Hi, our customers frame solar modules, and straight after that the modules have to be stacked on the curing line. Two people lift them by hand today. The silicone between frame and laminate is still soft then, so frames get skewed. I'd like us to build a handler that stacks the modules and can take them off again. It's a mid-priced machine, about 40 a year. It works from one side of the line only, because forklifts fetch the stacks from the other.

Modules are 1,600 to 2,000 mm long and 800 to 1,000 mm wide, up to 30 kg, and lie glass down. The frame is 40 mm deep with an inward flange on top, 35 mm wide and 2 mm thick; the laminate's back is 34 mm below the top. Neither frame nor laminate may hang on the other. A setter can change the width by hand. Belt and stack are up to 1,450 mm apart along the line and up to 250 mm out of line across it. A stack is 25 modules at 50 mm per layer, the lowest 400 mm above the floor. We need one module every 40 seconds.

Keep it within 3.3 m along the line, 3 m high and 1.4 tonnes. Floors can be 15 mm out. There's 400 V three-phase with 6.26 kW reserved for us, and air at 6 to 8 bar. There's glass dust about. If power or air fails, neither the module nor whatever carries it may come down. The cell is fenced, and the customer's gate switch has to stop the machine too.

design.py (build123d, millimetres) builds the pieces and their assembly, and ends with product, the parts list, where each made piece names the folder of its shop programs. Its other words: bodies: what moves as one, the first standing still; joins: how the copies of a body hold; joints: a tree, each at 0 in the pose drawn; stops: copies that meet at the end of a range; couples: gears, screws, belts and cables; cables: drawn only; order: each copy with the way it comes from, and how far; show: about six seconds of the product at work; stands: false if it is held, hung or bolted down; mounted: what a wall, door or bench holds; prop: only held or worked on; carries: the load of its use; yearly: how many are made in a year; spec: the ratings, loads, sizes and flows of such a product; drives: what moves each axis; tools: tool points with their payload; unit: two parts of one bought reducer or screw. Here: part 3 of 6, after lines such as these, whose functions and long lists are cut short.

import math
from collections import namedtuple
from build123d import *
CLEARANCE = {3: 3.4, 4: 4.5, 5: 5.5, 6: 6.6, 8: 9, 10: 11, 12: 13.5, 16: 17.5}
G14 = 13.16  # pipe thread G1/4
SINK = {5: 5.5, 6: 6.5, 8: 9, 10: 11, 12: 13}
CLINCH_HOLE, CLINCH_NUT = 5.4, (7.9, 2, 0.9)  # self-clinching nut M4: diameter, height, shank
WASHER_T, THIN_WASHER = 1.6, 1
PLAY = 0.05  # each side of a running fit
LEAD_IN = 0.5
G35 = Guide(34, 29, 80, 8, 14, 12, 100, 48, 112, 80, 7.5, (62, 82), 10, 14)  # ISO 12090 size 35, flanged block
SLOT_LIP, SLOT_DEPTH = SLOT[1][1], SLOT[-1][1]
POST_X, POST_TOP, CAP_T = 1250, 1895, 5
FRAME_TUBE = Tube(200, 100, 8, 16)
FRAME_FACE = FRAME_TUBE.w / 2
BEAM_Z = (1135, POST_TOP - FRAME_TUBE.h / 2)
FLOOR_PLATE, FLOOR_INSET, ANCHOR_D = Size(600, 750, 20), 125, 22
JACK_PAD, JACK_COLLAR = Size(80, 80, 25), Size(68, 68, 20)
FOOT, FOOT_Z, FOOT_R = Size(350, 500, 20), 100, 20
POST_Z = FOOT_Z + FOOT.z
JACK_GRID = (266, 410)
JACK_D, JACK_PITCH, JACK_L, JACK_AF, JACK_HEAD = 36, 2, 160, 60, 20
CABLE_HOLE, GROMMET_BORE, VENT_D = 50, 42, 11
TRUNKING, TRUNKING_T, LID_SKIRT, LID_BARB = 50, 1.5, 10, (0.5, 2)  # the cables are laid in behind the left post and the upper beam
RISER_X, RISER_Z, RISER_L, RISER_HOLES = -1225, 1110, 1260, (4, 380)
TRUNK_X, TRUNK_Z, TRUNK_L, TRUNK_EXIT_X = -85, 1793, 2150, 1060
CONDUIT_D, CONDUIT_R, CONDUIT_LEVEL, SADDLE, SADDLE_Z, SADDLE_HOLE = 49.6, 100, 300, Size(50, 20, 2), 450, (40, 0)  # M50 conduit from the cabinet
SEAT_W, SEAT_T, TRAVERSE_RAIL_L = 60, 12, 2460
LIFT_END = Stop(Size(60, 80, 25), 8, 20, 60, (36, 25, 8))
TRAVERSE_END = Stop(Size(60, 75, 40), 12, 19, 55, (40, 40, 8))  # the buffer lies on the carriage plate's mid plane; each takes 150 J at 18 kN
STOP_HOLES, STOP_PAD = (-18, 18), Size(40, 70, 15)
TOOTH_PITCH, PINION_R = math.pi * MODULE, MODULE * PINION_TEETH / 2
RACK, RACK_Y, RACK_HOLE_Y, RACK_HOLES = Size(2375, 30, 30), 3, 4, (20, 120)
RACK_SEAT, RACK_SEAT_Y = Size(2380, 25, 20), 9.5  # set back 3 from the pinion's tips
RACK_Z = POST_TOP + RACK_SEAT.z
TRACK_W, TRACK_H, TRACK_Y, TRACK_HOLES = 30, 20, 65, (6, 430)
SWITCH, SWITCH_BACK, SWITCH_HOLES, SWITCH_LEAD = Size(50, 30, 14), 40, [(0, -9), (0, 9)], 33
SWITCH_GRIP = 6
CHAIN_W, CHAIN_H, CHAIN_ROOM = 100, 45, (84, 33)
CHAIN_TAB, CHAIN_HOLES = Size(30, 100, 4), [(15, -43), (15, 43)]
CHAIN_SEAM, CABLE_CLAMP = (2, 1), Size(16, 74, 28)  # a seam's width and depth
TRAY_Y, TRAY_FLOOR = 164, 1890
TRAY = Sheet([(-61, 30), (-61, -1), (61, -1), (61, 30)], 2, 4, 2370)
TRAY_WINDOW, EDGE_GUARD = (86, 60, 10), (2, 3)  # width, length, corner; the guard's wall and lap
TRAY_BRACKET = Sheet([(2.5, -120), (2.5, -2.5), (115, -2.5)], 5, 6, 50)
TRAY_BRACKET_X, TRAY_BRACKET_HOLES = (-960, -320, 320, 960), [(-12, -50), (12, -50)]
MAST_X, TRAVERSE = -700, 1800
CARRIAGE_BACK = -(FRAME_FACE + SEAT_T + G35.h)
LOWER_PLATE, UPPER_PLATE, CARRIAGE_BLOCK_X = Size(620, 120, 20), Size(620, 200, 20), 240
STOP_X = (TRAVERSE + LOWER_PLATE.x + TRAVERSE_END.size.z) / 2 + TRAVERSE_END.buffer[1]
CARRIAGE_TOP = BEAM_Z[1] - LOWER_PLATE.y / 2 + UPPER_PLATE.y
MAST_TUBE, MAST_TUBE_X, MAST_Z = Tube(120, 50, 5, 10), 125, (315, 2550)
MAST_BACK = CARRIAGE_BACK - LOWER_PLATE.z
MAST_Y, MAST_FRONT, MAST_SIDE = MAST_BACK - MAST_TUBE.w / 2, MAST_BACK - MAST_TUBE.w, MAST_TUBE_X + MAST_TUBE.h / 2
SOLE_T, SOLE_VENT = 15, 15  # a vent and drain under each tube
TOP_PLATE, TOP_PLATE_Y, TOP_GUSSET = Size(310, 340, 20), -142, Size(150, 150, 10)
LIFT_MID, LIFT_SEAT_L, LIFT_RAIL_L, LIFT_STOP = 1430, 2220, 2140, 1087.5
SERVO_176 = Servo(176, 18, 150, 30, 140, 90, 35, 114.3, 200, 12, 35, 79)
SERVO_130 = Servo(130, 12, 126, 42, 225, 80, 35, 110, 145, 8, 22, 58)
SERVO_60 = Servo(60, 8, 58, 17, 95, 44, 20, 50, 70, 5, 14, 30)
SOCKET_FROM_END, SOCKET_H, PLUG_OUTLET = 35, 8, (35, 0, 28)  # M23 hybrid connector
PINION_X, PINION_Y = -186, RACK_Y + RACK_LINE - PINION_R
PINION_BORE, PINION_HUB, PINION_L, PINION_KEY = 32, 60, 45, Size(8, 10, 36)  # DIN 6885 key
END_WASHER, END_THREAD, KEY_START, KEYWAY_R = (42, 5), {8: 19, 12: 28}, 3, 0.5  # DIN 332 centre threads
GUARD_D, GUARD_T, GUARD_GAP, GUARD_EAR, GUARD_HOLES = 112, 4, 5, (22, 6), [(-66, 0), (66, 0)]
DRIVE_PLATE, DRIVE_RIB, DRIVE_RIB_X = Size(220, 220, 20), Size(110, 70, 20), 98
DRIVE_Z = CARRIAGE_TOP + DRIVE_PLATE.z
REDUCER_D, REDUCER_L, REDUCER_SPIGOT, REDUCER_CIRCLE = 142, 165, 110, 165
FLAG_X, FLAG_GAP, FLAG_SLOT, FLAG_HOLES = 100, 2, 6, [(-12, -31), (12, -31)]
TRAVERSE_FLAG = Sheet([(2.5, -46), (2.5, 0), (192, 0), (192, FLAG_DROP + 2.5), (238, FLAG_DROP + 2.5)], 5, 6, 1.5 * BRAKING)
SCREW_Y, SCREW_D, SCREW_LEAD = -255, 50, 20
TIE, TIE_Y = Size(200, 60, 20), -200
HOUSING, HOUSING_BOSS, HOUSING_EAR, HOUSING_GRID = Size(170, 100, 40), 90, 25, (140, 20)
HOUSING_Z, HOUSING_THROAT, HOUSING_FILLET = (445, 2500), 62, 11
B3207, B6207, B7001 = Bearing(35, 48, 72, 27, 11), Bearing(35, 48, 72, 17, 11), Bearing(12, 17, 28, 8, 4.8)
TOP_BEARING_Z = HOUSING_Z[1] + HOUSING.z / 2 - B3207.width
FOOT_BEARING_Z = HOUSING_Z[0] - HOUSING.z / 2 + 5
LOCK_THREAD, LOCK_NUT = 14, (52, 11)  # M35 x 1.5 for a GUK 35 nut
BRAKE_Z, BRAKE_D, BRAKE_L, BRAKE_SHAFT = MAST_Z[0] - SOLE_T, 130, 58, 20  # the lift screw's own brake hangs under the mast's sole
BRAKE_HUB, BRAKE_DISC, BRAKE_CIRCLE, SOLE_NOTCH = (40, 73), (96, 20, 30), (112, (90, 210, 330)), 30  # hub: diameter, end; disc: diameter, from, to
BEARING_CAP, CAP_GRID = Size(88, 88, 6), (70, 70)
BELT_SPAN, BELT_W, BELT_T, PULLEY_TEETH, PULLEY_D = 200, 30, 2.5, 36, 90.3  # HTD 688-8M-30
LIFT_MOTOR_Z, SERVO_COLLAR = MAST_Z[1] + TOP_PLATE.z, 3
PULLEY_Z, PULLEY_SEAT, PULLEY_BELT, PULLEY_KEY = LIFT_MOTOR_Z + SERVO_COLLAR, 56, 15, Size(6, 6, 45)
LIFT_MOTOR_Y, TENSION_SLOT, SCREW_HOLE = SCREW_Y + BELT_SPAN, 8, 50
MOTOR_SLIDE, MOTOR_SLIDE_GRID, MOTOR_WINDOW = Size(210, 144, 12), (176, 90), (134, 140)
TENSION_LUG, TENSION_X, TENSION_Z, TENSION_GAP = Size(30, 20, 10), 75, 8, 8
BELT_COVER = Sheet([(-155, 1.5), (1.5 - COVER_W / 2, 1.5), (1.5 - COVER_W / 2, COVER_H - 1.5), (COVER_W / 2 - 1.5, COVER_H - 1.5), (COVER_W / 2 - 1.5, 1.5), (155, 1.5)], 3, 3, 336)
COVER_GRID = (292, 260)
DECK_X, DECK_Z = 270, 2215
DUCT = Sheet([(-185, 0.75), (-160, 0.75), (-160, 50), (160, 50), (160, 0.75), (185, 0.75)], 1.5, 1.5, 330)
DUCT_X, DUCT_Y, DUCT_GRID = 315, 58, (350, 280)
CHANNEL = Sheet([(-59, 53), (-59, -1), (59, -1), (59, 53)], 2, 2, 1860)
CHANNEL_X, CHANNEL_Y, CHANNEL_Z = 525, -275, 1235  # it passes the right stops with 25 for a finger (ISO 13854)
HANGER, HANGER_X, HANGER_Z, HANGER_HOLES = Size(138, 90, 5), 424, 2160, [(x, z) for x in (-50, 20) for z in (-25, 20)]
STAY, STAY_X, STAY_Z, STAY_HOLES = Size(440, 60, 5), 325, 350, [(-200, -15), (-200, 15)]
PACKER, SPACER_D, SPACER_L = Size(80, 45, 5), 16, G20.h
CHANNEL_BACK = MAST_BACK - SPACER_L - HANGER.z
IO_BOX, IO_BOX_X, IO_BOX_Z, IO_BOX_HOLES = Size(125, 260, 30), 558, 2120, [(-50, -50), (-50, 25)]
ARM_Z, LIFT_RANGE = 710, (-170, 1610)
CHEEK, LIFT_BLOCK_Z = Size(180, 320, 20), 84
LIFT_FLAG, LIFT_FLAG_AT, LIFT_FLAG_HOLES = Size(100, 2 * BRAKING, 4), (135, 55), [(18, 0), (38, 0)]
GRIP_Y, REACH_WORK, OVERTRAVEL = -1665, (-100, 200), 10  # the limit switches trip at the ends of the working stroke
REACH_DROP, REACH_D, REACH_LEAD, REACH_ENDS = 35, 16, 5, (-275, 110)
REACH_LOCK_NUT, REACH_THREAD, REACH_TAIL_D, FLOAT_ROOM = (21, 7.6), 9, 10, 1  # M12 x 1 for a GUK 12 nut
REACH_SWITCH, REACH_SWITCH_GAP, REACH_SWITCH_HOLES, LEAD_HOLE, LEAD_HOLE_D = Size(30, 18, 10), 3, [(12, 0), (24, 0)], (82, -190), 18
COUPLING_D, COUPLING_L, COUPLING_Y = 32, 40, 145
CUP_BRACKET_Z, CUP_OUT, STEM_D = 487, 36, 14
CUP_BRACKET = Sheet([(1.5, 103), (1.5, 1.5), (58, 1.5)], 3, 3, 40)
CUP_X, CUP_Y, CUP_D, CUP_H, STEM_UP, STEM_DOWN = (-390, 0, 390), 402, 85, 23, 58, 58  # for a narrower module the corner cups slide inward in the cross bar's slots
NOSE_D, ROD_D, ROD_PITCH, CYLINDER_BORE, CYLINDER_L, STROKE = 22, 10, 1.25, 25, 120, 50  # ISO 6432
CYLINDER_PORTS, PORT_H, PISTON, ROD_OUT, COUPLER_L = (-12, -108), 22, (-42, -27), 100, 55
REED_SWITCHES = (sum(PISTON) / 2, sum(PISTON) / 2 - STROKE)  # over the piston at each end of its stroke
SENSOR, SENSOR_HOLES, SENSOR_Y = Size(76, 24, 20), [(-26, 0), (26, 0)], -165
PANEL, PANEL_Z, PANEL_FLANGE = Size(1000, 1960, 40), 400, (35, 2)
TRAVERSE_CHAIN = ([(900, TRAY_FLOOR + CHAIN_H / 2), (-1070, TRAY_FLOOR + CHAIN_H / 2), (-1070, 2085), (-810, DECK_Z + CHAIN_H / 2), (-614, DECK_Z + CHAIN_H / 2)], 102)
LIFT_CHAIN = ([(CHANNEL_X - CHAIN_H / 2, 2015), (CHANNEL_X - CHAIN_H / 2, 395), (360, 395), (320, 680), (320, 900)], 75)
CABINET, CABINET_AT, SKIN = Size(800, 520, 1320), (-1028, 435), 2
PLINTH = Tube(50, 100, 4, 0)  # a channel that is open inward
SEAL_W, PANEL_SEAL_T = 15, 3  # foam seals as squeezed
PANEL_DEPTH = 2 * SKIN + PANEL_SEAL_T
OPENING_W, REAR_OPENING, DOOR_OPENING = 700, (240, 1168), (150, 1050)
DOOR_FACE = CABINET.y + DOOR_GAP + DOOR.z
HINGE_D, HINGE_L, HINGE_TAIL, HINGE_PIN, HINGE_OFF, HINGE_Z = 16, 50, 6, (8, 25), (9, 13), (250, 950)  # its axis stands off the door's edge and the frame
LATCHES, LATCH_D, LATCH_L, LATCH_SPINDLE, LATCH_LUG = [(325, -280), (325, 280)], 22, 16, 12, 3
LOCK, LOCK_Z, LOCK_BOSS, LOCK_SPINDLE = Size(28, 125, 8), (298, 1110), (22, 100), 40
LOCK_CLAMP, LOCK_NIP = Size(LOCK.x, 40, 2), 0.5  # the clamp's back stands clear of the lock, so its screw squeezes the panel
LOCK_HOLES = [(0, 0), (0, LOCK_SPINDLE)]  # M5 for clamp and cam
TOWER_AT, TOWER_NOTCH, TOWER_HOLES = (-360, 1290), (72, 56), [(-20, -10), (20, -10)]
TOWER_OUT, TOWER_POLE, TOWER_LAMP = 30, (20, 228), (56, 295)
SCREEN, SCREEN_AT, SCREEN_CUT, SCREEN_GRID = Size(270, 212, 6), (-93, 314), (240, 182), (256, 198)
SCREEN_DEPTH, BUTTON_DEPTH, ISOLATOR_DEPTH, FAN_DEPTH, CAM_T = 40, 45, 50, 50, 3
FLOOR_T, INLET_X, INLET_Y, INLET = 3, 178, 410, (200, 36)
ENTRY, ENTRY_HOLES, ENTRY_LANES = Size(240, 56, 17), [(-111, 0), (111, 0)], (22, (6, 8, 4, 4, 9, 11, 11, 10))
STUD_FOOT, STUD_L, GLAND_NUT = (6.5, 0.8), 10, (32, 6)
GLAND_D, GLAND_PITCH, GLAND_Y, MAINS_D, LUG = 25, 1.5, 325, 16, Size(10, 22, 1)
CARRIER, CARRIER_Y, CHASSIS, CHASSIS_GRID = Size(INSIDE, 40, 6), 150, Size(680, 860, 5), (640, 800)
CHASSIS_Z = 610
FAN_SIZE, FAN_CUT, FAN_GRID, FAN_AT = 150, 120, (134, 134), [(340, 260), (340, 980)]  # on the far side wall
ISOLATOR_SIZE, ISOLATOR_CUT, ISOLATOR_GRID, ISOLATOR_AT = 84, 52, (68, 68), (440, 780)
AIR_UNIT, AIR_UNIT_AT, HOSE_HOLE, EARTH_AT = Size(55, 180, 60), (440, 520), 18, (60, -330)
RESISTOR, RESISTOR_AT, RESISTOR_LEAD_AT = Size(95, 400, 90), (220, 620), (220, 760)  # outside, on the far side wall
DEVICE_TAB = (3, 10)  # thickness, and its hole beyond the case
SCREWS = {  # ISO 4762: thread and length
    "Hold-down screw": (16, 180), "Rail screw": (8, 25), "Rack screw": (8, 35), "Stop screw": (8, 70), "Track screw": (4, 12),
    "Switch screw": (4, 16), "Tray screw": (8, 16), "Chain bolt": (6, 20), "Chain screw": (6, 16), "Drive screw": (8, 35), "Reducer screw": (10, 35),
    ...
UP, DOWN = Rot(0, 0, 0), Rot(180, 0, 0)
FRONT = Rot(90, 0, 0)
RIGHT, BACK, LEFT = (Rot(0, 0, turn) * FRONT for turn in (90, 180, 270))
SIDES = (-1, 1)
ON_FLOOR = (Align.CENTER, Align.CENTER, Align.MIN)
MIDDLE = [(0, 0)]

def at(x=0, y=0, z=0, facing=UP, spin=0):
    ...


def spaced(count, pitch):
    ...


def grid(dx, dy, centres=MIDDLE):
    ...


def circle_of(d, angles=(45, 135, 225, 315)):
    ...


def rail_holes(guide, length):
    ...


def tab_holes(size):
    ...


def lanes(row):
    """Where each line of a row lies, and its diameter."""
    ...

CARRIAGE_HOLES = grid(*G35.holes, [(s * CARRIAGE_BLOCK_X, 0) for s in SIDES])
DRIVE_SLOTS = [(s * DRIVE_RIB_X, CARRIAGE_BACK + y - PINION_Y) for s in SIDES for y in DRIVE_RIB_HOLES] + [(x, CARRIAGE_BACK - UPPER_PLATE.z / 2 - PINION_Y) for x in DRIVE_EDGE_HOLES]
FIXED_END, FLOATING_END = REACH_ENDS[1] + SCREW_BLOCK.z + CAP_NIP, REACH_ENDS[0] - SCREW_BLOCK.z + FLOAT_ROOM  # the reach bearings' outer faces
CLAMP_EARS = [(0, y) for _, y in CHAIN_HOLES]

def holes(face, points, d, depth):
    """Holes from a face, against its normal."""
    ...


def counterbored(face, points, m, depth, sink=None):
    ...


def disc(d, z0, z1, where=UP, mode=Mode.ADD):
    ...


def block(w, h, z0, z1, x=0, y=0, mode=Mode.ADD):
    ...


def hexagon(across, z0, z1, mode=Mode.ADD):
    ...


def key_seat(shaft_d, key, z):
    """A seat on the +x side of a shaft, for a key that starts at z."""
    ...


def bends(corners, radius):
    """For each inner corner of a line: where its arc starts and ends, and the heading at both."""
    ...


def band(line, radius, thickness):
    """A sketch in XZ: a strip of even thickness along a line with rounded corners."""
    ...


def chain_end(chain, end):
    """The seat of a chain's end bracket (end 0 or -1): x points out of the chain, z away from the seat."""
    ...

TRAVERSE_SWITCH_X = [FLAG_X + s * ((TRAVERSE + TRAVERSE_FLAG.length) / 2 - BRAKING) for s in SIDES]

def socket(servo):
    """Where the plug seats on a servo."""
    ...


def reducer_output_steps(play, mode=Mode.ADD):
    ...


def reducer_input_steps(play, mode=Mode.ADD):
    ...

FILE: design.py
def make_reducer_housing():
    with BuildPart() as housing:
        for size, z, thickness in ((REDUCER_D + 2, 0, 18), (SERVO_176.flange, REDUCER_L - 25, 25)):
            with BuildSketch(Plane.XY.offset(z)) as outline:
                Rectangle(size, size)
                chamfer(outline.vertices(), size / 12)
            extrude(amount=thickness)
        disc(REDUCER_D, 0, REDUCER_L)
        disc(REDUCER_SPIGOT - 0.03, -12, 0)
        holes(at(z=REDUCER_L), MIDDLE, SERVO_176.spigot, 5)
        holes(at(z=REDUCER_L), circle_of(SERVO_176.circle), SERVO_176.screw, 25)
        holes(DOWN, circle_of(REDUCER_CIRCLE), 10, 18)
        reducer_output_steps(PLAY, Mode.SUBTRACT)
        reducer_input_steps(PLAY, Mode.SUBTRACT)
    return housing.part


REDUCER_TIP = RACK_Z + 1 - DRIVE_Z


def make_reducer_output():
    with BuildPart() as carrier:
        reducer_output_steps(0)
        disc(PINION_BORE, REDUCER_TIP, 0)
        key_seat(PINION_BORE, PINION_KEY, REDUCER_TIP + KEY_START)
        holes(at(z=REDUCER_TIP, facing=DOWN), MIDDLE, 12, END_THREAD[12])
    return carrier.part


def make_reducer_input():
    """The sun shaft with its slit clamping hub."""
    with BuildPart() as sun:
        reducer_input_steps(0)
        holes(at(z=REDUCER_L), MIDDLE, SERVO_176.shaft, SERVO_176.shaft_l + 1)
        block(40, 2, REDUCER_L - 45, REDUCER_L, x=20, mode=Mode.SUBTRACT)
    return sun.part


def make_servo_plug():
    with BuildPart() as plug:
        disc(30, 0, 42)
        chamfer(plug.edges().sort_by(Axis.Z)[-1], 3)
        disc(20, 0, PLUG_OUTLET[0], at(z=PLUG_OUTLET[2], facing=RIGHT))
        holes(DOWN, MIDDLE, 23, 12)
    return plug.part


def ball_track(bearing, play, mode=Mode.ADD):
    """The inner ring, with the room that its balls sweep."""
    disc(bearing.race + 2 * play, 0, bearing.width, mode=mode)
    disc(bearing.race + bearing.ball + 2 * play, (bearing.width - bearing.ball) / 2 - play, (bearing.width + bearing.ball) / 2 + play, mode=mode)


def make_inner_ring(bearing):
    with BuildPart() as ring:
        ball_track(bearing, 0)
        disc(bearing.bore, 0, bearing.width, mode=Mode.SUBTRACT)
    return ring.part


def make_outer_ring(bearing):
    with BuildPart() as ring:
        disc(bearing.outside, 0, bearing.width)
        ball_track(bearing, PLAY, Mode.SUBTRACT)
    return ring.part


SCREW_NECK, SCREW_SHOULDER = TOP_BEARING_Z - FOOT_BEARING_Z, PULLEY_Z - FOOT_BEARING_Z
SCREW_TIP = SCREW_SHOULDER + PULLEY_SEAT - 1


def make_lift_screw():
    """Bought with its ends machined; z = 0 is the underside of the foot bearing."""
    with BuildPart() as screw:
        disc(B6207.bore, -LOCK_THREAD, SCREW_NECK + B3207.width + LOCK_THREAD)
        disc(BRAKE_SHAFT, BRAKE_Z - BRAKE_HUB[1] + 3 - FOOT_BEARING_Z, 0)
        disc(44, B6207.width, SCREW_NECK)
        disc(SCREW_D, B6207.width + 20, SCREW_NECK - 20)
        disc(30, SCREW_NECK, SCREW_SHOULDER)
        disc(SERVO_130.shaft, SCREW_SHOULDER, SCREW_TIP)
        key_seat(SERVO_130.shaft, PULLEY_KEY, SCREW_SHOULDER + KEY_START)
        holes(at(z=SCREW_TIP), MIDDLE, 8, END_THREAD[8])
    return screw.part


def make_screw_brake():
    """Its flange lies on z = 0, and the friction disc runs inside."""
    d, low, high = BRAKE_DISC
    with BuildPart() as case:
        disc(BRAKE_D, 0, BRAKE_L)
        holes(at(z=BRAKE_L), MIDDLE, BRAKE_HUB[0] + 2 * PLAY, BRAKE_L)
        disc(d + 2 * PLAY, low - PLAY, high + PLAY, mode=Mode.SUBTRACT)
        holes(at(z=BRAKE_L), circle_of(*BRAKE_CIRCLE), CLEARANCE[6], BRAKE_L)
    return case.part


def make_brake_hub():
    """The friction disc on its hub, which is slit and clamped where it stands out of the case."""
    d, end = BRAKE_HUB
    with BuildPart() as hub:
        disc(d, 1, end)
        disc(*BRAKE_DISC)
        disc(BRAKE_SHAFT, 1, end, mode=Mode.SUBTRACT)
        block(d, 1.5, BRAKE_L + 2, end, x=d / 2, mode=Mode.SUBTRACT)
    return hub.part


def make_ball_nut(screw_d, d, length, flange, points, m):
    """The flange bears on z = 0, and the body stands on it."""
    with BuildPart() as nut:
        with BuildSketch():
            Circle(flange.x / 2)
            Rectangle(flange.x, flange.y, mode=Mode.INTERSECT)
        extrude(amount=-flange.z)
        disc(d - 0.03, 0, length)
        disc(screw_d + 2 * PLAY, -flange.z, length, mode=Mode.SUBTRACT)
        holes(UP, points, CLEARANCE[m], flange.z)
    return nut.part


def make_lock_nut(bore, d, height):
    with BuildPart() as nut:
        disc(round((bore + d) / 2), 0, 2)
        disc(d, 2, height)
        with PolarLocations(d / 2, 4):
            Box(4, round(height / 2.4), height, align=ON_FLOOR, mode=Mode.SUBTRACT)
        disc(bore, 0, height, mode=Mode.SUBTRACT)
    return nut.part


def make_pulley():
    low, high = PULLEY_BELT - 1, PULLEY_BELT + BELT_W + 1
    with BuildPart() as pulley:
        with BuildSketch(Plane.XY.offset(low)):
            Circle(PULLEY_D / 2)
            with PolarLocations(PULLEY_D / 2 - 0.8, PULLEY_TEETH):
                Circle(2.6, mode=Mode.SUBTRACT)
        extrude(amount=high - low)
        disc(45, 0, PULLEY_SEAT)
        disc(PULLEY_D + 8, low - 2, low)
        disc(PULLEY_D + 8, high, high + 2)
        disc(SERVO_130.shaft, 0, PULLEY_SEAT, mode=Mode.SUBTRACT)
        block(5.6, PULLEY_KEY.y, 0, PULLEY_SEAT, x=SERVO_130.shaft / 2, mode=Mode.SUBTRACT)
    return pulley.part


def make_belt():
    with BuildPart() as belt:
        with BuildSketch():
            SlotCenterToCenter(BELT_SPAN, PULLEY_D + 2 * BELT_T, rotation=90)
            SlotCenterToCenter(BELT_SPAN, PULLEY_D, rotation=90, mode=Mode.SUBTRACT)  # the teeth are left off
        extrude(amount=BELT_W)
    return belt.part


def make_reach_screw():
    """Bought with its ends machined: a journal and a lock nut's thread at each, and a tail for the coupling."""
    with BuildPart() as screw:
        disc(REACH_TAIL_D, 0, COUPLING_Y + COUPLING_L / 2 - 3)
        chamfer(screw.edges().filter_by(GeomType.CIRCLE), LEAD_IN)
        disc(B7001.bore, FLOATING_END - REACH_THREAD, FIXED_END + REACH_THREAD)
        disc(REACH_D, FLOATING_END + B7001.width, FIXED_END - 2 * B7001.width)
    return screw.part


def make_coupling():
    """Two slit hubs, with the flexible disc pack between them."""
    hub = COUPLING_L / 2 - 2
    with BuildPart() as coupling:
        disc(COUPLING_D - 6, 0, COUPLING_L)
        for z, bore in ((0, REACH_TAIL_D), (COUPLING_L - hub, SERVO_60.shaft)):
            disc(COUPLING_D, z, z + hub)
            disc(bore, z, z + hub, mode=Mode.SUBTRACT)
            block(COUPLING_D, 1.5, z, z + hub, x=COUPLING_D / 2, mode=Mode.SUBTRACT)
    return coupling.part


def make_chain(chain, parting):
    """A closed cable chain with its end brackets, as two parts: the run that lies still on its tray, and the loop that rolls over it."""
    line, radius = chain
    with BuildPart() as whole:  # the links aren't drawn
        extrude(band(line, radius, CHAIN_H), CHAIN_W / 2, both=True)
        extrude(band(line, radius, CHAIN_ROOM[1]), CHAIN_ROOM[0] / 2, both=True, mode=Mode.SUBTRACT)
        for arc in bends([Vector(x, 0, z) for x, z in line], radius):
            for spot, way in (arc[:2], arc[2:]):
                with BuildSketch(Plane(spot, x_dir=(0, 1, 0), z_dir=way)):
                    Rectangle(CHAIN_W + 1, CHAIN_H + 1)
                    Rectangle(CHAIN_W - 2 * CHAIN_SEAM[1], CHAIN_H - 2 * CHAIN_SEAM[1], mode=Mode.SUBTRACT)
                extrude(amount=CHAIN_SEAM[0] / 2, both=True, mode=Mode.SUBTRACT)
        for end in (0, -1):
            bracket = chain_end(chain, end)
            with Locations(bracket):
                Box(*CHAIN_TAB, align=(Align.MIN, Align.CENTER, Align.MIN))
            holes(bracket * Pos(0, 0, CHAIN_TAB.z), CHAIN_HOLES, CLEARANCE[6], CHAIN_TAB.z)
    return whole.part.split(parting.offset(0.1), Keep.BOTTOM), whole.part.split(parting.offset(0.4), Keep.TOP)


def make_cable_clamp(row):
    """Strain relief with a rubber insert for each line; its two jaws are drawn as one"""
    with BuildPart() as clamp:
        block(CABLE_CLAMP.x, CHAIN_W, 0, CHAIN_TAB.z)
        block(CABLE_CLAMP.x, CABLE_CLAMP.y, 0, CABLE_CLAMP.z)
        holes(DOWN, CLAMP_EARS, CLEARANCE[6], CHAIN_TAB.z)
        for y, d in lanes(row):
            holes(at(CABLE_CLAMP.x / 2, y, CHAIN_H / 2 - CHAIN_TAB.z, RIGHT), MIDDLE, d, CABLE_CLAMP.x)
    return clamp.part


def make_trunking(length, fixings):
    """Lies along x on z = 0; the lid catches in a groove on each side."""
    barb, groove = LID_BARB[0], TRUNKING - LID_SKIRT
    with BuildPart() as trunking:
        block(length, TRUNKING, 0, TRUNKING)
        block(length, TRUNKING - 2 * TRUNKING_T, TRUNKING_T, TRUNKING, mode=Mode.SUBTRACT)
        for s in SIDES:
            block(length, 2 * barb, groove, groove + LID_BARB[1], y=s * TRUNKING / 2, mode=Mode.SUBTRACT)
        holes(DOWN, [(x, 0) for x in fixings], CLEARANCE[6], TRUNKING_T)  # wide round M5, as the plastic grows with heat
    return trunking.part


def make_trunking_lid(length):
    edge = TRUNKING - LID_SKIRT
    with BuildPart() as lid:
        block(length, TRUNKING + 2 * TRUNKING_T, edge, TRUNKING + TRUNKING_T)
        block(length, TRUNKING, edge + LID_BARB[1], TRUNKING, mode=Mode.SUBTRACT)
        block(length, TRUNKING - 2 * LID_BARB[0], edge, TRUNKING, mode=Mode.SUBTRACT)
    return lid.part


RISER_Y, OUTLET_X = FRAME_FACE + CONDUIT_D / 2, CABINET_AT[0] + INLET_X
CONDUIT = [Vector(*p) for p in (
    (OUTLET_X, CABINET_AT[1] + 30, PLINTH.h / 2), (OUTLET_X, CABINET_AT[1] - 120, PLINTH.h / 2), (OUTLET_X, CABINET_AT[1] - 120, CONDUIT_LEVEL),
    (RISER_X, RISER_Y, CONDUIT_LEVEL), (RISER_X, RISER_Y, RISER_Z - RISER_L / 2 - 1))]


def make_conduit():
    """From the cabinet's plinth over the left foot to the post; the corrugations are left off"""
    with BuildPart() as conduit:
        with BuildLine() as path:
            last = CONDUIT[0]
            for start, into, end, _ in bends(CONDUIT, CONDUIT_R):
                Line(last, start)
                TangentArc(start, end, tangent=into)
                last = end
            Line(last, CONDUIT[-1])
        with BuildSketch(Plane(CONDUIT[0], z_dir=(0, -1, 0))):
            Circle(CONDUIT_D / 2)
            Circle(GROMMET_BORE / 2, mode=Mode.SUBTRACT)
        sweep(path=path.wire())
    return conduit.part


def make_conduit_saddle():
    """A half saddle that clamps the conduit against the post."""
    r = CONDUIT_D / 2
    with BuildPart() as saddle:
        with BuildSketch(Plane.XZ):
            for size, mode in ((r + SADDLE.z, Mode.ADD), (r, Mode.SUBTRACT)):
                with Locations((0, r)):
                    Circle(size, mode=mode)
                    Rectangle(size, r, align=(Align.MIN, Align.MAX), mode=mode)
            with Locations((r, r)):
                Rectangle(3 * r, 2 * r, align=(Align.MAX, Align.MAX), mode=Mode.SUBTRACT)
            with Locations((r, 0)):
                Rectangle(SADDLE.x - r, SADDLE.z, align=(Align.MIN, Align.MIN))
        extrude(amount=SADDLE.y / 2, both=True)
        holes(DOWN, [SADDLE_HOLE], CLEARANCE[5], SADDLE.z)
    return saddle.part


def make_edge_guard():
    """Lines the tray's window; the sheet's top is z = 0."""
    (w, length, r), (wall, lap) = TRAY_WINDOW, EDGE_GUARD
    with BuildPart() as guard:
        for out, z0, z1, mode in ((lap, 0, wall, Mode.ADD), (0, -TRAY.t, 0, Mode.ADD), (0.8, -TRAY.t - wall, -TRAY.t, Mode.ADD), (-wall, -TRAY.t - wall, wall, Mode.SUBTRACT)):
            with BuildSketch(Plane.XY.offset(z0)):
                RectangleRounded(w + 2 * out, length + 2 * out, r + out)
            extrude(amount=z1 - z0, mode=mode)
    return guard.part


# ---- Bought: pneumatics and sensors
def make_cup_stem():
    """A sprung level compensator; its collar bears on z = 0."""
    with BuildPart() as stem:
        disc(STEM_D, 0, STEM_UP - 13)
        disc(10, -STEM_DOWN, STEM_UP)
        hexagon(19, -8, 0)
        disc(15, 10 - STEM_DOWN, -8)
        hexagon(19, -STEM_DOWN, 10 - STEM_DOWN)
        disc(G14, -STEM_DOWN - 8, -STEM_DOWN)
        disc(4, -STEM_DOWN - 8, STEM_UP, mode=Mode.SUBTRACT)
    return stem.part


def make_suction_cup():
    lip = CUP_D / 2
    with BuildPart() as cup:
        with BuildSketch(Plane.XZ):
            Polygon((G14 / 2, 0), (G14 / 2, -15), (lip - 16, -16), (lip - 4, -CUP_H), (lip, -CUP_H), (lip, 1.5 - CUP_H), (lip - 15, -11), (14, -9), (14, 0), align=None)
        revolve(axis=Axis.Z)
    return cup.part


def make_cylinder():
    """The nose's shoulder is z = 0; ports and reed switches stand on +y."""
    with BuildPart() as barrel:
        disc(CYLINDER_BORE + 2, -CYLINDER_L, 0)
        disc(30, -24, 0)
        disc(30, -CYLINDER_L, 24 - CYLINDER_L)
        disc(NOSE_D, 0, 22)
        for z in CYLINDER_PORTS:
            disc(11, 0, PORT_H, at(z=z, facing=BACK))
        for z in REED_SWITCHES:
            disc(CYLINDER_BORE + 4, z - 4, z + 4)
            block(7, PORT_H, z - 8, z + 8, y=PORT_H / 2)
        disc(CYLINDER_BORE, PISTON[0] - STROKE, PISTON[1], mode=Mode.SUBTRACT)
        disc(ROD_D + 2 * PLAY, PISTON[1], 22, mode=Mode.SUBTRACT)
        disc(ROD_D + 4, CYLINDER_PORTS[1] - 3, CYLINDER_PORTS[0] + 3, mode=Mode.SUBTRACT)
        for z in CYLINDER_PORTS:
            disc(4, 0, PORT_H, at(z=z, facing=BACK), Mode.SUBTRACT)
    return barrel.part


def make_piston_rod():
    with BuildPart() as rod:
        disc(CYLINDER_BORE - 2 * PLAY, *PISTON)
        disc(ROD_D, PISTON[1], ROD_OUT)
    return rod.part


def make_rod_coupler():
    with BuildPart() as coupler:
        hexagon(17, -COUPLER_L, 0)
        disc(24, 18 - COUPLER_L, -8)
        disc(ROD_D, 0, 13)
        holes(at(z=-COUPLER_L, facing=DOWN), MIDDLE, ROD_D, 17)
    return coupler.part


def make_unit(size, m, tab=DEVICE_TAB[0]):
    """A cased unit with a fixing tab at each end and a stepped terminal edge."""
    with BuildPart() as unit:
        block(size.x, size.y, 0, size.z - 8)
        block(size.x, size.y - 24, 0, size.z)
        block(size.x, size.y + 4 * DEVICE_TAB[1], 0, tab)
        holes(at(z=tab), tab_holes(size), CLEARANCE[m], tab)
    return unit.part


def make_resistor():
    with BuildPart() as resistor:
        add(make_unit(RESISTOR, 4))
        for y in spaced(17, 20):
            block(RESISTOR.x - 25, 6, RESISTOR.z - 3, RESISTOR.z, y=y, mode=Mode.SUBTRACT)
    return resistor.part


def make_air_unit():
    """Filter-regulator with bowl, knob, gauge and the 12 mm push-in inlet."""
    axis = at(z=AIR_UNIT.z / 2 + 3, facing=FRONT)
    with BuildPart() as unit:
        block(AIR_UNIT.x, AIR_UNIT.y + 4 * DEVICE_TAB[1], 0, DEVICE_TAB[0])
        block(AIR_UNIT.x, AIR_UNIT.x, 0, AIR_UNIT.z)
        disc(46, 0, AIR_UNIT.y / 2, axis)
        disc(36, -70, 0, axis)
        disc(40, 0, AIR_UNIT.z + 15)
        disc(22, 0, AIR_UNIT.x / 2 + 20, at(z=AIR_UNIT.z / 2, facing=RIGHT))
        disc(12, -6, AIR_UNIT.x / 2 + 20, at(z=AIR_UNIT.z / 2, facing=RIGHT), Mode.SUBTRACT)
        disc(8, 0, AIR_UNIT.z / 2, mode=Mode.SUBTRACT)
        holes(at(z=DEVICE_TAB[0]), tab_holes(AIR_UNIT), CLEARANCE[4], DEVICE_TAB[0])
    return unit.part


def make_limit_switch():
    with BuildPart() as switch:
        block(SWITCH.x, SWITCH.y, 0, SWITCH.z, x=SWITCH.x / 2 - SWITCH_BACK)
        holes(at(z=SWITCH.z), SWITCH_HOLES, CLEARANCE[4], SWITCH.z)
        holes(at(z=SWITCH.z), SWITCH_HOLES, 8, SWITCH.z - SWITCH_GRIP)
    return switch.part


def make_reach_switch():
    """Its sensing face is x = 0."""
    with BuildPart() as switch:
        block(REACH_SWITCH.x, REACH_SWITCH.y, 0, REACH_SWITCH.z, x=REACH_SWITCH.x / 2)
        holes(DOWN, REACH_SWITCH_HOLES, CLEARANCE[3], REACH_SWITCH.z)
    return switch.part


def make_sensor():
    with BuildPart() as sensor:
        block(SENSOR.x, SENSOR.y, 0, SENSOR.z)
        fillet(sensor.edges().filter_by(Axis.Z), 4)
        counterbored(at(z=SENSOR.z), SENSOR_HOLES, 6, SENSOR.z, SENSOR.z - CUP_BRACKET.t)
    return sensor.part


def make_io_box():
    with BuildPart() as box:
        block(IO_BOX.x, IO_BOX.y, -IO_BOX.z, 0)
        fillet(box.edges().filter_by(Axis.Z), 6)
        holes(UP, IO_BOX_HOLES, 5, 12)
    return box.part


def make_solar_module():
    """Glass down: the frame's flange is on top."""
    with BuildPart() as module:
        block(PANEL.x, PANEL.y, 0, PANEL.z)
        block(PANEL.x - 12, PANEL.y - 12, 6, PANEL.z - PANEL_FLANGE[1], mode=Mode.SUBTRACT)
        block(PANEL.x - 2 * PANEL_FLANGE[0], PANEL.y - 2 * PANEL_FLANGE[0], 6, PANEL.z, mode=Mode.SUBTRACT)
    return module.part


# ---- Bought: cabinet fittings
def make_touch_panel():
    with BuildPart() as panel:
        block(SCREEN.x, SCREEN.y, 0, SCREEN.z)
        fillet(panel.edges().filter_by(Axis.Z), 4)
        block(SCREEN_CUT[0] - 1, SCREEN_CUT[1] - 1, -SCREEN_DEPTH, 0)
        holes(DOWN, grid(*SCREEN_GRID), 4, 5.2)
    return panel.part


def make_button(head_d, head_h):
    with BuildPart() as button:
        disc(28, 0, 3)
        disc(head_d, head_h / 2, head_h)
        fillet(button.edges().sort_by(Axis.Z)[-1], head_h / 4)
        disc(22, -BUTTON_DEPTH, head_h / 2)
    return button.part


def make_signal_tower():
    """Its wall foot lies on z = 0, and the pole rises along y."""
    pole = at(z=TOWER_OUT, facing=BACK)
    with BuildPart() as tower:
        disc(TOWER_LAMP[0], TOWER_POLE[1], TOWER_POLE[1] + TOWER_LAMP[1], pole)
        fillet(tower.edges().filter_by(GeomType.CIRCLE), 8)
        disc(TOWER_POLE[0], 0, TOWER_POLE[1], pole)
        block(56, 44, 0, DEVICE_TAB[0])
        block(26, 20, 0, TOWER_OUT + 13)
        holes(at(z=DEVICE_TAB[0]), TOWER_HOLES, CLEARANCE[4], DEVICE_TAB[0])
    return tower.part


def make_panel_lock():
    with BuildPart() as lock:
        with BuildSketch():
            SlotOverall(LOCK.y, LOCK.x, rotation=90)
        extrude(amount=LOCK.z)
        block(16, 90, 0, LOCK.z + 3)
        block(*LOCK_BOSS, -PANEL_DEPTH, 0)
        holes(at(z=-PANEL_DEPTH, facing=DOWN, spin=180), LOCK_HOLES, 5, 9)
    return lock.part


def make_lock_clamp():
    """Straddles the lock's back; its legs stand on the inside of the panel."""
    back = -PANEL_DEPTH - LOCK_NIP
    with BuildPart() as clamp:
        block(LOCK_CLAMP.x, LOCK_CLAMP.y, back - LOCK_CLAMP.z, -SKIN)
        fillet(clamp.edges().filter_by(Axis.Y).group_by(Axis.Z)[0], LOCK_CLAMP.z)
        block(LOCK_CLAMP.x - 2 * LOCK_CLAMP.z, LOCK_CLAMP.y, back, -SKIN, mode=Mode.SUBTRACT)
        holes(at(z=back), MIDDLE, CLEARANCE[5], LOCK_CLAMP.z)
    return clamp.part


def make_lock_cam():
    with BuildPart() as cam:
        block(20, 48, 0, CAM_T, y=14)
        holes(DOWN, MIDDLE, CLEARANCE[5], CAM_T)
    return cam.part


LATCH_DEPTH = DOOR_FACE - CABINET.y + SKIN


def make_door_lock():
    with BuildPart() as housing:
        disc(LATCH_D + 6, 0, 4)
        disc(LATCH_D, -LATCH_L, 0)
        disc(LATCH_SPINDLE + 2 * PLAY, -LATCH_L, 4, mode=Mode.SUBTRACT)
        disc(LATCH_SPINDLE + 6 + 2 * PLAY, -4, 4, mode=Mode.SUBTRACT)
        with BuildSketch(Plane.XY.offset(-4)):  # the quarter in which the insert's lug runs
            with Locations((-LATCH_LUG / 2, -LATCH_LUG / 2)):
                Rectangle(LATCH_D, LATCH_D, align=Align.MIN)
            Circle(LATCH_SPINDLE / 2 + 3 + PLAY, mode=Mode.INTERSECT)
        extrude(amount=-LATCH_LUG - 1, mode=Mode.SUBTRACT)
    return housing.part


def make_door_lock_insert():
    """Takes a double-bit key, and carries the cam."""
    with BuildPart() as insert:
        disc(LATCH_SPINDLE, -LATCH_DEPTH, -4)
        disc(LATCH_SPINDLE + 6, -4, -2)
        block(LATCH_LUG, LATCH_LUG, -4 - LATCH_LUG, -4, x=LATCH_SPINDLE / 2 + 1)
        disc(5, -2, 4)
        block(12, 2, -2, 4)
        holes(at(z=-LATCH_DEPTH, facing=DOWN), MIDDLE, 5, 9)
    return insert.part


def hinge_half(low, off):
    """A knuckle whose weld face lies that far along +x."""
    disc(HINGE_D, low, low + HINGE_L)
    block(off, HINGE_TAIL, low, low + HINGE_L, x=off / 2, y=HINGE_TAIL / 2)


def make_hinge_pin():
    with BuildPart() as half:
        hinge_half(-HINGE_L, HINGE_OFF[1])
        disc(HINGE_PIN[0] - 2 * PLAY, 0, HINGE_PIN[1])
        chamfer(half.edges().sort_by(Axis.Z)[-1], 1)
    return half.part


def make_hinge_socket():
    with BuildPart() as half:
        hinge_half(0, HINGE_OFF[0])
        holes(DOWN, MIDDLE, HINGE_PIN[0], HINGE_PIN[1] + 2)
    return half.part


def make_seal(low, high, thickness):
    """Runs round an opening of the cabinet; it is drawn solid and as squeezed"""
    with BuildPart() as seal:
        with BuildSketch():
            with Locations((0, (low + high) / 2)):
                RectangleRounded(OPENING_W + 6 + 2 * SEAL_W, high - low + 6 + 2 * SEAL_W, SEAL_W + 5)
                RectangleRounded(OPENING_W + 6, high - low + 6, 5, mode=Mode.SUBTRACT)
        extrude(amount=thickness)
    return seal.part


def make_cable_entry():
    with BuildPart() as entry:
        block(ENTRY.x, ENTRY.y, 0, ENTRY.z)
        fillet(entry.edges().filter_by(Axis.Z), 5)
        holes(DOWN, ENTRY_HOLES, CLEARANCE[5], ENTRY.z)
        for x, d in lanes(ENTRY_LANES):
            holes(DOWN, [(x, 0)], d, ENTRY.z)
    return entry.part


def make_guard_socket():
    with BuildPart() as plug_socket:
        disc(28, 0, 3)
        disc(22, -BUTTON_DEPTH / 2, 18)
        holes(at(z=18), MIDDLE, 17, 12)
    return plug_socket.part


def make_vent(depth):
    """A louvred filter that goes that deep into the wall."""
    with BuildPart() as vent:
        block(FAN_SIZE, FAN_SIZE, 0, DEVICE_TAB[0])
        block(FAN_CUT - 1, FAN_CUT - 1, -depth, 0)
        disc(FAN_CUT - 10, -depth, 0, mode=Mode.SUBTRACT)
        for y in spaced(9, 12):
            block(FAN_CUT - 14, 7, 0, DEVICE_TAB[0], y=y, mode=Mode.SUBTRACT)
        holes(DOWN, grid(*FAN_GRID), CLEARANCE[4], DEVICE_TAB[0])
    return vent.part


def make_grommet(wall):
    """Its flange lies on z = 0, and its barb springs out behind the wall."""
    r, inside = CABLE_HOLE / 2, GROMMET_BORE / 2
    with BuildPart() as grommet:
        with BuildSketch(Plane.XZ):
            Polygon((inside, 2), (inside, -wall - 3), (r - 1, -wall - 3), (r + 0.8, -wall), (r, -wall), (r, 0), (r + 3, 0), (r + 3, 2), align=None)
        revolve(axis=Axis.Z)
    return grommet.part


def make_clinch_nut():
    d, height, shank = CLINCH_NUT
    with BuildPart() as nut:
        disc(d, 0, height)
        disc(CLINCH_HOLE, -shank, 0)
        disc(4, -shank, height, mode=Mode.SUBTRACT)
    return nut.part


def make_earth_stud():
    with BuildPart() as stud:
        disc(STUD_FOOT[0], 0, STUD_FOOT[1])
        disc(5, 0, STUD_L)
    return stud.part


def make_cable_gland():
    with BuildPart() as gland:
        disc(GLAND_D, -10, 28)
        hexagon(30, 0, 5)
        hexagon(30, 10, 24)
        disc(MAINS_D, -10, 28, mode=Mode.SUBTRACT)
    return gland.part


def make_earth_lug():
    with BuildPart() as lug:
        disc(LUG.x, 0, LUG.z)
        block(8, LUG.y, 0, LUG.z, y=LUG.y / 2)
        block(8, LUG.y / 2, 0, 8, y=0.75 * LUG.y)
        holes(DOWN, MIDDLE, CLEARANCE[5], LUG.z)
    return lug.part


def make_isolator():
    with BuildPart() as isolator:
        block(ISOLATOR_SIZE, ISOLATOR_SIZE, 0, DEVICE_TAB[0])
        block(ISOLATOR_CUT - 1, ISOLATOR_CUT - 1, -ISOLATOR_DEPTH, 0)
        disc(56, 0, 14)
        block(14, 60, 0, 34)
        holes(DOWN, grid(*ISOLATOR_GRID), CLEARANCE[4], DEVICE_TAB[0])
    return isolator.part


# ---- Where each copy sits, and on which body
PLACE, BODY = {}, {}

def named(piece, body=None):
    return [n for n in PLACE if piece in (n, n.rpartition("-")[0]) and body in (None, BODY[n])]


def fit(piece, body, *places):
    for place in places:
        name = f"{piece}-{len(named(piece)) + 1}"
        PLACE[name], BODY[name] = place, body
    return places


def each(places, points=MIDDLE, z=0, facing=UP, spin=0):
    return [place * at(x, y, z, facing, spin) for place in places for x, y in points]


def copies(piece, shape):
    return [PLACE[name] * shape for name in named(piece)]


MAST, GRIP, CAB = Pos(MAST_X, 0), Pos(MAST_X, GRIP_Y), Pos(*CABINET_AT)
HALVES = [GRIP, GRIP * Rot(0, 0, 180)]
CLAMPS = [(half, s) for half in HALVES for s in SIDES]
LIFT_SWITCH_Z = [ARM_Z + LIFT_FLAG_AT[1] + end for end in LIFT_RANGE]
CHASSIS_FACE = CAB * at(0, CARRIER_Y + CARRIER.z + CHASSIS.z, CHASSIS_Z, BACK)
WALL_FACE = CAB * at(CABINET.x / 2, facing=RIGHT)
TRAVERSE_STOP_SET, LIFT_STOP_SET = ("Traverse stop", "Traverse stop screw", "Traverse buffer"), ("Stop block", "Stop screw", "Buffer")
TRUNK_HOLES = [TRUNK_X - x for x in TRAY_BRACKET_X]


def fit_stops(body, end, pieces, places):
    stop, screw, buffer = pieces
    fit(stop, body, *places)
    fit(screw, body, *each(places, [(x, end.size.y - end.sink) for x in STOP_HOLES], facing=BACK))
    fit(buffer, body, *each(places, [(0, end.height)], end.size.z / 2))


def fit_switches(body, track, places):
    fit("Track screw", body, *each(track, [(x, 0) for x in spaced(*TRACK_HOLES)], TRACK_H - SLOT_DEPTH))
    fit("Switch nut", body, *places)
    fit("Limit switch", body, *places)
    fit("Switch screw", body, *each(places, SWITCH_HOLES, SWITCH_GRIP))


def fit_chain_end(body, place, chain, end, sheet=None, spin=0):
    """Screwed with its cable clamp into a thread, or through a thin sheet into nuts."""
    bracket = [place * chain_end(chain, end)]
    clamp = fit("Wide cable clamp" if chain is TRAVERSE_CHAIN else "Cable clamp", body, *each(bracket, [(CHAIN_HOLES[0][0], 0)], CHAIN_TAB.z, spin=spin))
    fit("Chain bolt" if sheet else "Chain screw", body, *each(clamp, CLAMP_EARS, CHAIN_TAB.z))
    if sheet:
        fit("Chain nut", body, *each(bracket, CHAIN_HOLES, -sheet.t, DOWN))


def fit_earth(fastener, body, places):
    lugs = fit("Earth lug", body, *places)
    fit(fastener, body, *each(fit("Earth lock washer", body, *each(lugs, z=LUG.z)), z=THIN_WASHER))


def fit_earth_studs(body, *places):
    fit_earth("Earth nut", body, each(fit("Earth stud", body, *places), z=STUD_FOOT[1]))


def fit_frame(body="frame"):
    fit("Floor plate", body, *[at(s * (POST_X - FLOOR_INSET)) for s in SIDES])
    posts = [at(s * POST_X) for s in SIDES]
    pads = fit("Jack pad", body, *each(posts, grid(*JACK_GRID), FLOOR_PLATE.z))
    jacks = fit("Jack screw", body, *fit("Jack collar", body, *each(pads, z=JACK_PAD.z)))
    fit("Hold-down screw", body, *each(jacks, z=JACK_L))
    fit("Jack nut", body, *each(posts, grid(*JACK_GRID), POST_Z), *each(posts, grid(*JACK_GRID), FOOT_Z, DOWN))
    fit("Foot", body, *each(posts, z=FOOT_Z))
    flanks = [(FRAME_TUBE.h / 2, 0, FRONT), (0, FRAME_FACE, RIGHT), (-FRAME_TUBE.h / 2, 0, BACK), (0, -FRAME_FACE, LEFT)]
    fit("Foot gusset", body, *[p * at(x, y, POST_Z, facing) for p in posts for x, y, facing in flanks])
    fit("Left post", body, at(-POST_X, 0, POST_Z))
    fit("Right post", body, at(POST_X, 0, POST_Z))
    fit("Post cap", body, *each(posts, z=POST_TOP, spin=90))
    fit("Lower beam", body, at(z=BEAM_Z[0]))
    fit("Upper beam", body, at(z=BEAM_Z[1]))
    seats = fit("Traverse seat", body, *[at(0, -FRAME_FACE, z, FRONT) for z in BEAM_Z])
    rails = fit("Traverse rail", body, *each(seats, z=SEAT_T))
    fit("Rail screw", body, *each(rails, rail_holes(G35, TRAVERSE_RAIL_L), G35.rail_h - G35.sink))
    fit("Guide block", "carriage", *each(rails, [(MAST_X + s * CARRIAGE_BLOCK_X, 0) for s in SIDES]))
    fit("Rack seat", body, at(0, RACK_SEAT_Y, POST_TOP))
    rack = fit("Rack", body, at(0, RACK_Y, RACK_Z))
    fit("Rack screw", body, *each(rack, [(x, RACK_HOLE_Y) for x in spaced(*RACK_HOLES)], RACK.z - SINK[8]))
    fit("Stop pad", body, *[at(s * STOP_X, -FRAME_FACE, z, FRONT) for s in SIDES for z in BEAM_Z])
    fit_stops(body, TRAVERSE_END, TRAVERSE_STOP_SET, [at(s * STOP_X, -FRAME_FACE - STOP_PAD.z, z, facing, -90 * s) for s, facing in zip(SIDES, (RIGHT, LEFT)) for z in BEAM_Z])
    fit_switches(body, fit("Traverse track", body, at(0, TRACK_Y, POST_TOP)), [at(x, TRACK_Y, POST_TOP + TRACK_H, spin=90) for x in TRAVERSE_SWITCH_X])
    fit("Chain tray", body, at(0, TRAY_Y, TRAY_FLOOR, spin=-90))
    brackets = fit("Tray bracket", body, *[at(x, FRAME_FACE, TRAY_FLOOR - TRAY.t, spin=90) for x in TRAY_BRACKET_X])
    fit("Tray screw", body, *each(each(brackets, facing=RIGHT), TRAY_BRACKET_HOLES, TRAY_BRACKET.t))
    fit("Edge guard", body, at(TRUNK_EXIT_X, TRAY_Y, TRAY_FLOOR, spin=-90))
    riser = fit("Riser lid", body, *fit("Riser", body, at(RISER_X, FRAME_FACE, RISER_Z, BACK, 90)))
    trunking = fit("Trunking lid", body, *fit("Trunking", body, at(TRUNK_X, FRAME_FACE + TRAY_BRACKET.t, TRUNK_Z, BACK)))
    for way, fixings in ((riser, spaced(*RISER_HOLES)), (trunking, TRUNK_HOLES)):
        fit("Trunking screw", body, *each(fit("Trunking washer", body, *each(way, [(x, 0) for x in fixings], TRUNKING_T)), z=THIN_WASHER))
    fit("Conduit", body, at())
    fit("Trunking screw", body, *each(fit("Conduit saddle", body, at(RISER_X, FRAME_FACE, SADDLE_Z, BACK)), [SADDLE_HOLE], SADDLE.z))
    chain = at(y=TRAY_Y)
    fit("Traverse chain run", body, chain)
    fit("Traverse chain loop", "carriage", chain)
    fit_chain_end(body, chain, TRAVERSE_CHAIN, 0, TRAY)
    fit_chain_end("carriage", chain, TRAVERSE_CHAIN, -1)


def fit_traverse_drive(body="carriage"):
    axis = MAST * Pos(PINION_X, PINION_Y)
    fit("Drive rib", body, *[MAST * at(PINION_X + s * DRIVE_RIB_X, CARRIAGE_BACK, CARRIAGE_TOP, RIGHT) for s in SIDES])
    plate = fit("Drive plate", body, axis * at(z=CARRIAGE_TOP))
    fit("Drive screw", body, *each(fit("Drive washer", body, *each(plate, DRIVE_SLOTS, DRIVE_PLATE.z)), z=WASHER_T))
    fit("Reducer screw", body, *each(plate, circle_of(REDUCER_CIRCLE), facing=DOWN))
    reducer = fit("Reducer housing", body, axis * at(z=DRIVE_Z))
    fit("Reducer input", "traverse rotor", *reducer)
    motor = fit("Traverse motor", body, *each(reducer, z=REDUCER_L))
    fit("Traverse rotor", "traverse rotor", *motor)
    fit("Traverse motor screw", body, *each(motor, circle_of(SERVO_176.circle), SERVO_176.flange_t))
    fit("Servo plug", body, motor[0] * socket(SERVO_176) * at(spin=180))
    meshed = axis * at(spin=90 + math.degrees(math.remainder(MAST_X + PINION_X, TOOTH_PITCH) / PINION_R))
    fit("Reducer output", "pinion", meshed * at(z=DRIVE_Z))
    fit("Pinion", "pinion", meshed * at(z=RACK_Z))
    fit("Pinion key", "pinion", meshed * at(PINION_BORE / 2, 0, DRIVE_Z + REDUCER_TIP + KEY_START))
    fit("Pinion screw", "pinion", *each(fit("Pinion washer", "pinion", meshed * at(z=RACK_Z, facing=DOWN)), z=END_WASHER[1]))
    fit("Guard screw", body, *each(fit("Guard washer", body, *each(fit("Pinion guard", body, *plate), GUARD_HOLES, -GUARD_EAR[1], DOWN)), z=THIN_WASHER))
    flag = fit("Traverse flag", body, MAST * at(FLAG_X, CARRIAGE_BACK, CARRIAGE_TOP, spin=90))
    fit("Flag screw", body, *each(each(flag, facing=RIGHT), FLAG_HOLES, TRAVERSE_FLAG.t))


def fit_mast(body="carriage"):
    plates = [MAST * at(0, CARRIAGE_BACK, z, FRONT) for z in BEAM_Z]
    fit("Lower carriage plate", body, plates[0])
    fit("Upper carriage plate", body, plates[1])
    fit("Block screw", body, *each(plates, CARRIAGE_HOLES, LOWER_PLATE.z - SINK[10]))
    fit("Left mast tube", body, MAST * at(-MAST_TUBE_X, MAST_Y, MAST_Z[0]))
    fit("Right mast tube", body, MAST * at(MAST_TUBE_X, MAST_Y, MAST_Z[0]))
    fit("Mast sole", body, MAST * at(0, MAST_Y, MAST_Z[0] - SOLE_T))
    fit("Mast tie", body, *[MAST * at(0, TIE_Y + TIE.z, z, FRONT) for z in HOUSING_Z])
    top = fit("Top plate", body, MAST * at(0, TOP_PLATE_Y, MAST_Z[1]))
    fit("Top gusset", body, *[MAST * at(s * MAST_TUBE_X, MAST_BACK, MAST_Z[1], LEFT, 180) for s in SIDES])
    seats = fit("Lift seat", body, *[MAST * at(s * MAST_SIDE, MAST_Y, LIFT_MID, facing, 90) for s, facing in zip(SIDES, (LEFT, RIGHT))])
    rails = fit("Lift rail", body, *each(seats, z=SEAT_T))
    fit("Rail screw", body, *each(rails, rail_holes(G35, LIFT_RAIL_L), G35.rail_h - G35.sink))
    fit("Guide block", "slide", *each(rails, [(ARM_Z + s * LIFT_BLOCK_Z - LIFT_MID, 0) for s in SIDES]))
    fit_stops(body, LIFT_END, LIFT_STOP_SET,
              [MAST * at(s * (MAST_SIDE + SEAT_T), MAST_Y, LIFT_MID + end * LIFT_STOP, facing, -90 * s) for s in SIDES for end, facing in zip(SIDES, (UP, DOWN))])
    track = fit("Lift track", body, MAST * at(MAST_TUBE_X, MAST_FRONT, LIFT_MID, FRONT, 90))
    fit_switches(body, track, [MAST * at(MAST_TUBE_X, MAST_FRONT - TRACK_H, z, FRONT) for z in LIFT_SWITCH_Z])
    cover = fit("Belt cover", body, *each(top, z=TOP_PLATE.z))
    fit("Cover end", body, *[cover[0] * at(y=s * (BELT_COVER.length / 2 - BELT_COVER.t), facing=facing) for s, facing in zip(SIDES, (FRONT, BACK))])
    fit("Cover screw", body, *each(fit("Cover washer", body, *each(cover, grid(*COVER_GRID), BELT_COVER.t)), z=THIN_WASHER))
    fit("Cable deck", body, MAST * at(DECK_X, MAST_BACK, DECK_Z, spin=90))
    fit("Duct screw", body, *each(fit("Duct cover", body, MAST * at(DUCT_X, DUCT_Y, DECK_Z, spin=90)), grid(*DUCT_GRID), DUCT.t))
    fit("Chain channel", body, MAST * at(CHANNEL_X, CHANNEL_Y, CHANNEL_Z, LEFT))
    hanger = fit("Channel hanger", body, MAST * at(HANGER_X, MAST_BACK - SPACER_L, HANGER_Z, FRONT))
    fit("Hanger spacer", body, *each(hanger, HANGER_HOLES, -SPACER_L))
    stay = fit("Channel stay", body, MAST * at(STAY_X, MAST_BACK + STAY.z, STAY_Z, FRONT))
    fit("Stay packer", body, MAST * at(CHANNEL_X + CHANNEL.t, MAST_BACK - PACKER.x / 2, STAY_Z, RIGHT))
    fit("Channel screw", body, *each(hanger, HANGER_HOLES, HANGER.z))
    fit("Stay screw", body, *each(stay, STAY_HOLES, facing=DOWN))
    fit("Box screw", body, *each(fit("Sensor box", body, MAST * at(IO_BOX_X, CHANNEL_BACK, IO_BOX_Z, FRONT)), IO_BOX_HOLES, CHANNEL.t))
    chain = MAST * at(y=CHANNEL_Y)
    fit("Lift chain run", body, chain)
    fit("Lift chain loop", "slide", chain)
    fit_chain_end(body, chain, LIFT_CHAIN, 0, CHANNEL)
    fit_chain_end("slide", chain, LIFT_CHAIN, -1)


def fit_lift_drive(body="carriage"):
    axis, motor_axis = MAST * at(y=SCREW_Y), MAST * at(y=LIFT_MOTOR_Y, spin=180)
    housings = fit("Bearing housing", body, axis * at(0, 0, HOUSING_Z[0], DOWN, 180), axis * at(z=HOUSING_Z[1]))
    fit("Housing screw", body, *each(each(housings, [(0, TIE_Y - SCREW_Y)], facing=FRONT), grid(*HOUSING_GRID), HOUSING_EAR))
    cap = fit("Bearing cap", body, housings[1] * at(z=HOUSING.z / 2))
    fit("Cap screw", body, *each(cap, grid(*CAP_GRID), BEARING_CAP.z))
    for which, z in (("Foot", FOOT_BEARING_Z), ("Thrust", TOP_BEARING_Z)):
        fit(f"{which} bearing outer", body, axis * at(z=z))
        fit(f"{which} bearing inner", "lift screw", axis * at(z=z))
    fit("Lift ball screw", "lift screw", axis * at(z=FOOT_BEARING_Z))
    fit("Lock nut", "lift screw", *cap, axis * at(z=FOOT_BEARING_Z, facing=DOWN))
    for shaft, place in (("lift screw", axis), ("lift rotor", motor_axis)):
        fit("Pulley", shaft, place * at(z=PULLEY_Z))
        fit("Pulley key", shaft, place * at(SERVO_130.shaft / 2, 0, PULLEY_Z + KEY_START))
        fit("End screw", shaft, *each(fit("End washer", shaft, place * at(z=PULLEY_Z + PULLEY_SEAT)), z=END_WASHER[1]))
    fit("Belt", body, axis * at(0, BELT_SPAN / 2, PULLEY_Z + PULLEY_BELT))
    motor = fit("Lift motor", body, motor_axis * at(z=LIFT_MOTOR_Z, facing=DOWN))
    fit("Lift rotor", "lift rotor", *motor)
    fit("Lift motor screw", body, *each(motor, circle_of(SERVO_130.circle), SERVO_130.flange_t))
    slide = fit("Motor slide", body, MAST * at(0, LIFT_MOTOR_Y, LIFT_MOTOR_Z))
    fit("Motor slide screw", body, *each(fit("Lift motor washer", body, *each(slide, grid(*MOTOR_SLIDE_GRID), MOTOR_SLIDE.z)), z=WASHER_T))
    edge = each(slide, [(s * TENSION_X, -MOTOR_SLIDE.y / 2) for s in SIDES], TENSION_Z, FRONT)
    fit("Tension nut", body, *each(fit("Tension lug", body, *each(edge, z=TENSION_GAP)), z=TENSION_LUG.z))
    fit("Tension screw", body, *each(edge, z=SCREWS["Tension screw"][1]))
    fit("Servo plug", body, motor[0] * socket(SERVO_130) * at(spin=90))
    brake = fit("Screw brake", body, *fit("Brake hub", "lift screw", axis * at(z=BRAKE_Z, facing=DOWN, spin=180)))
    fit("Brake screw", body, *each(brake, circle_of(*BRAKE_CIRCLE), BRAKE_L))
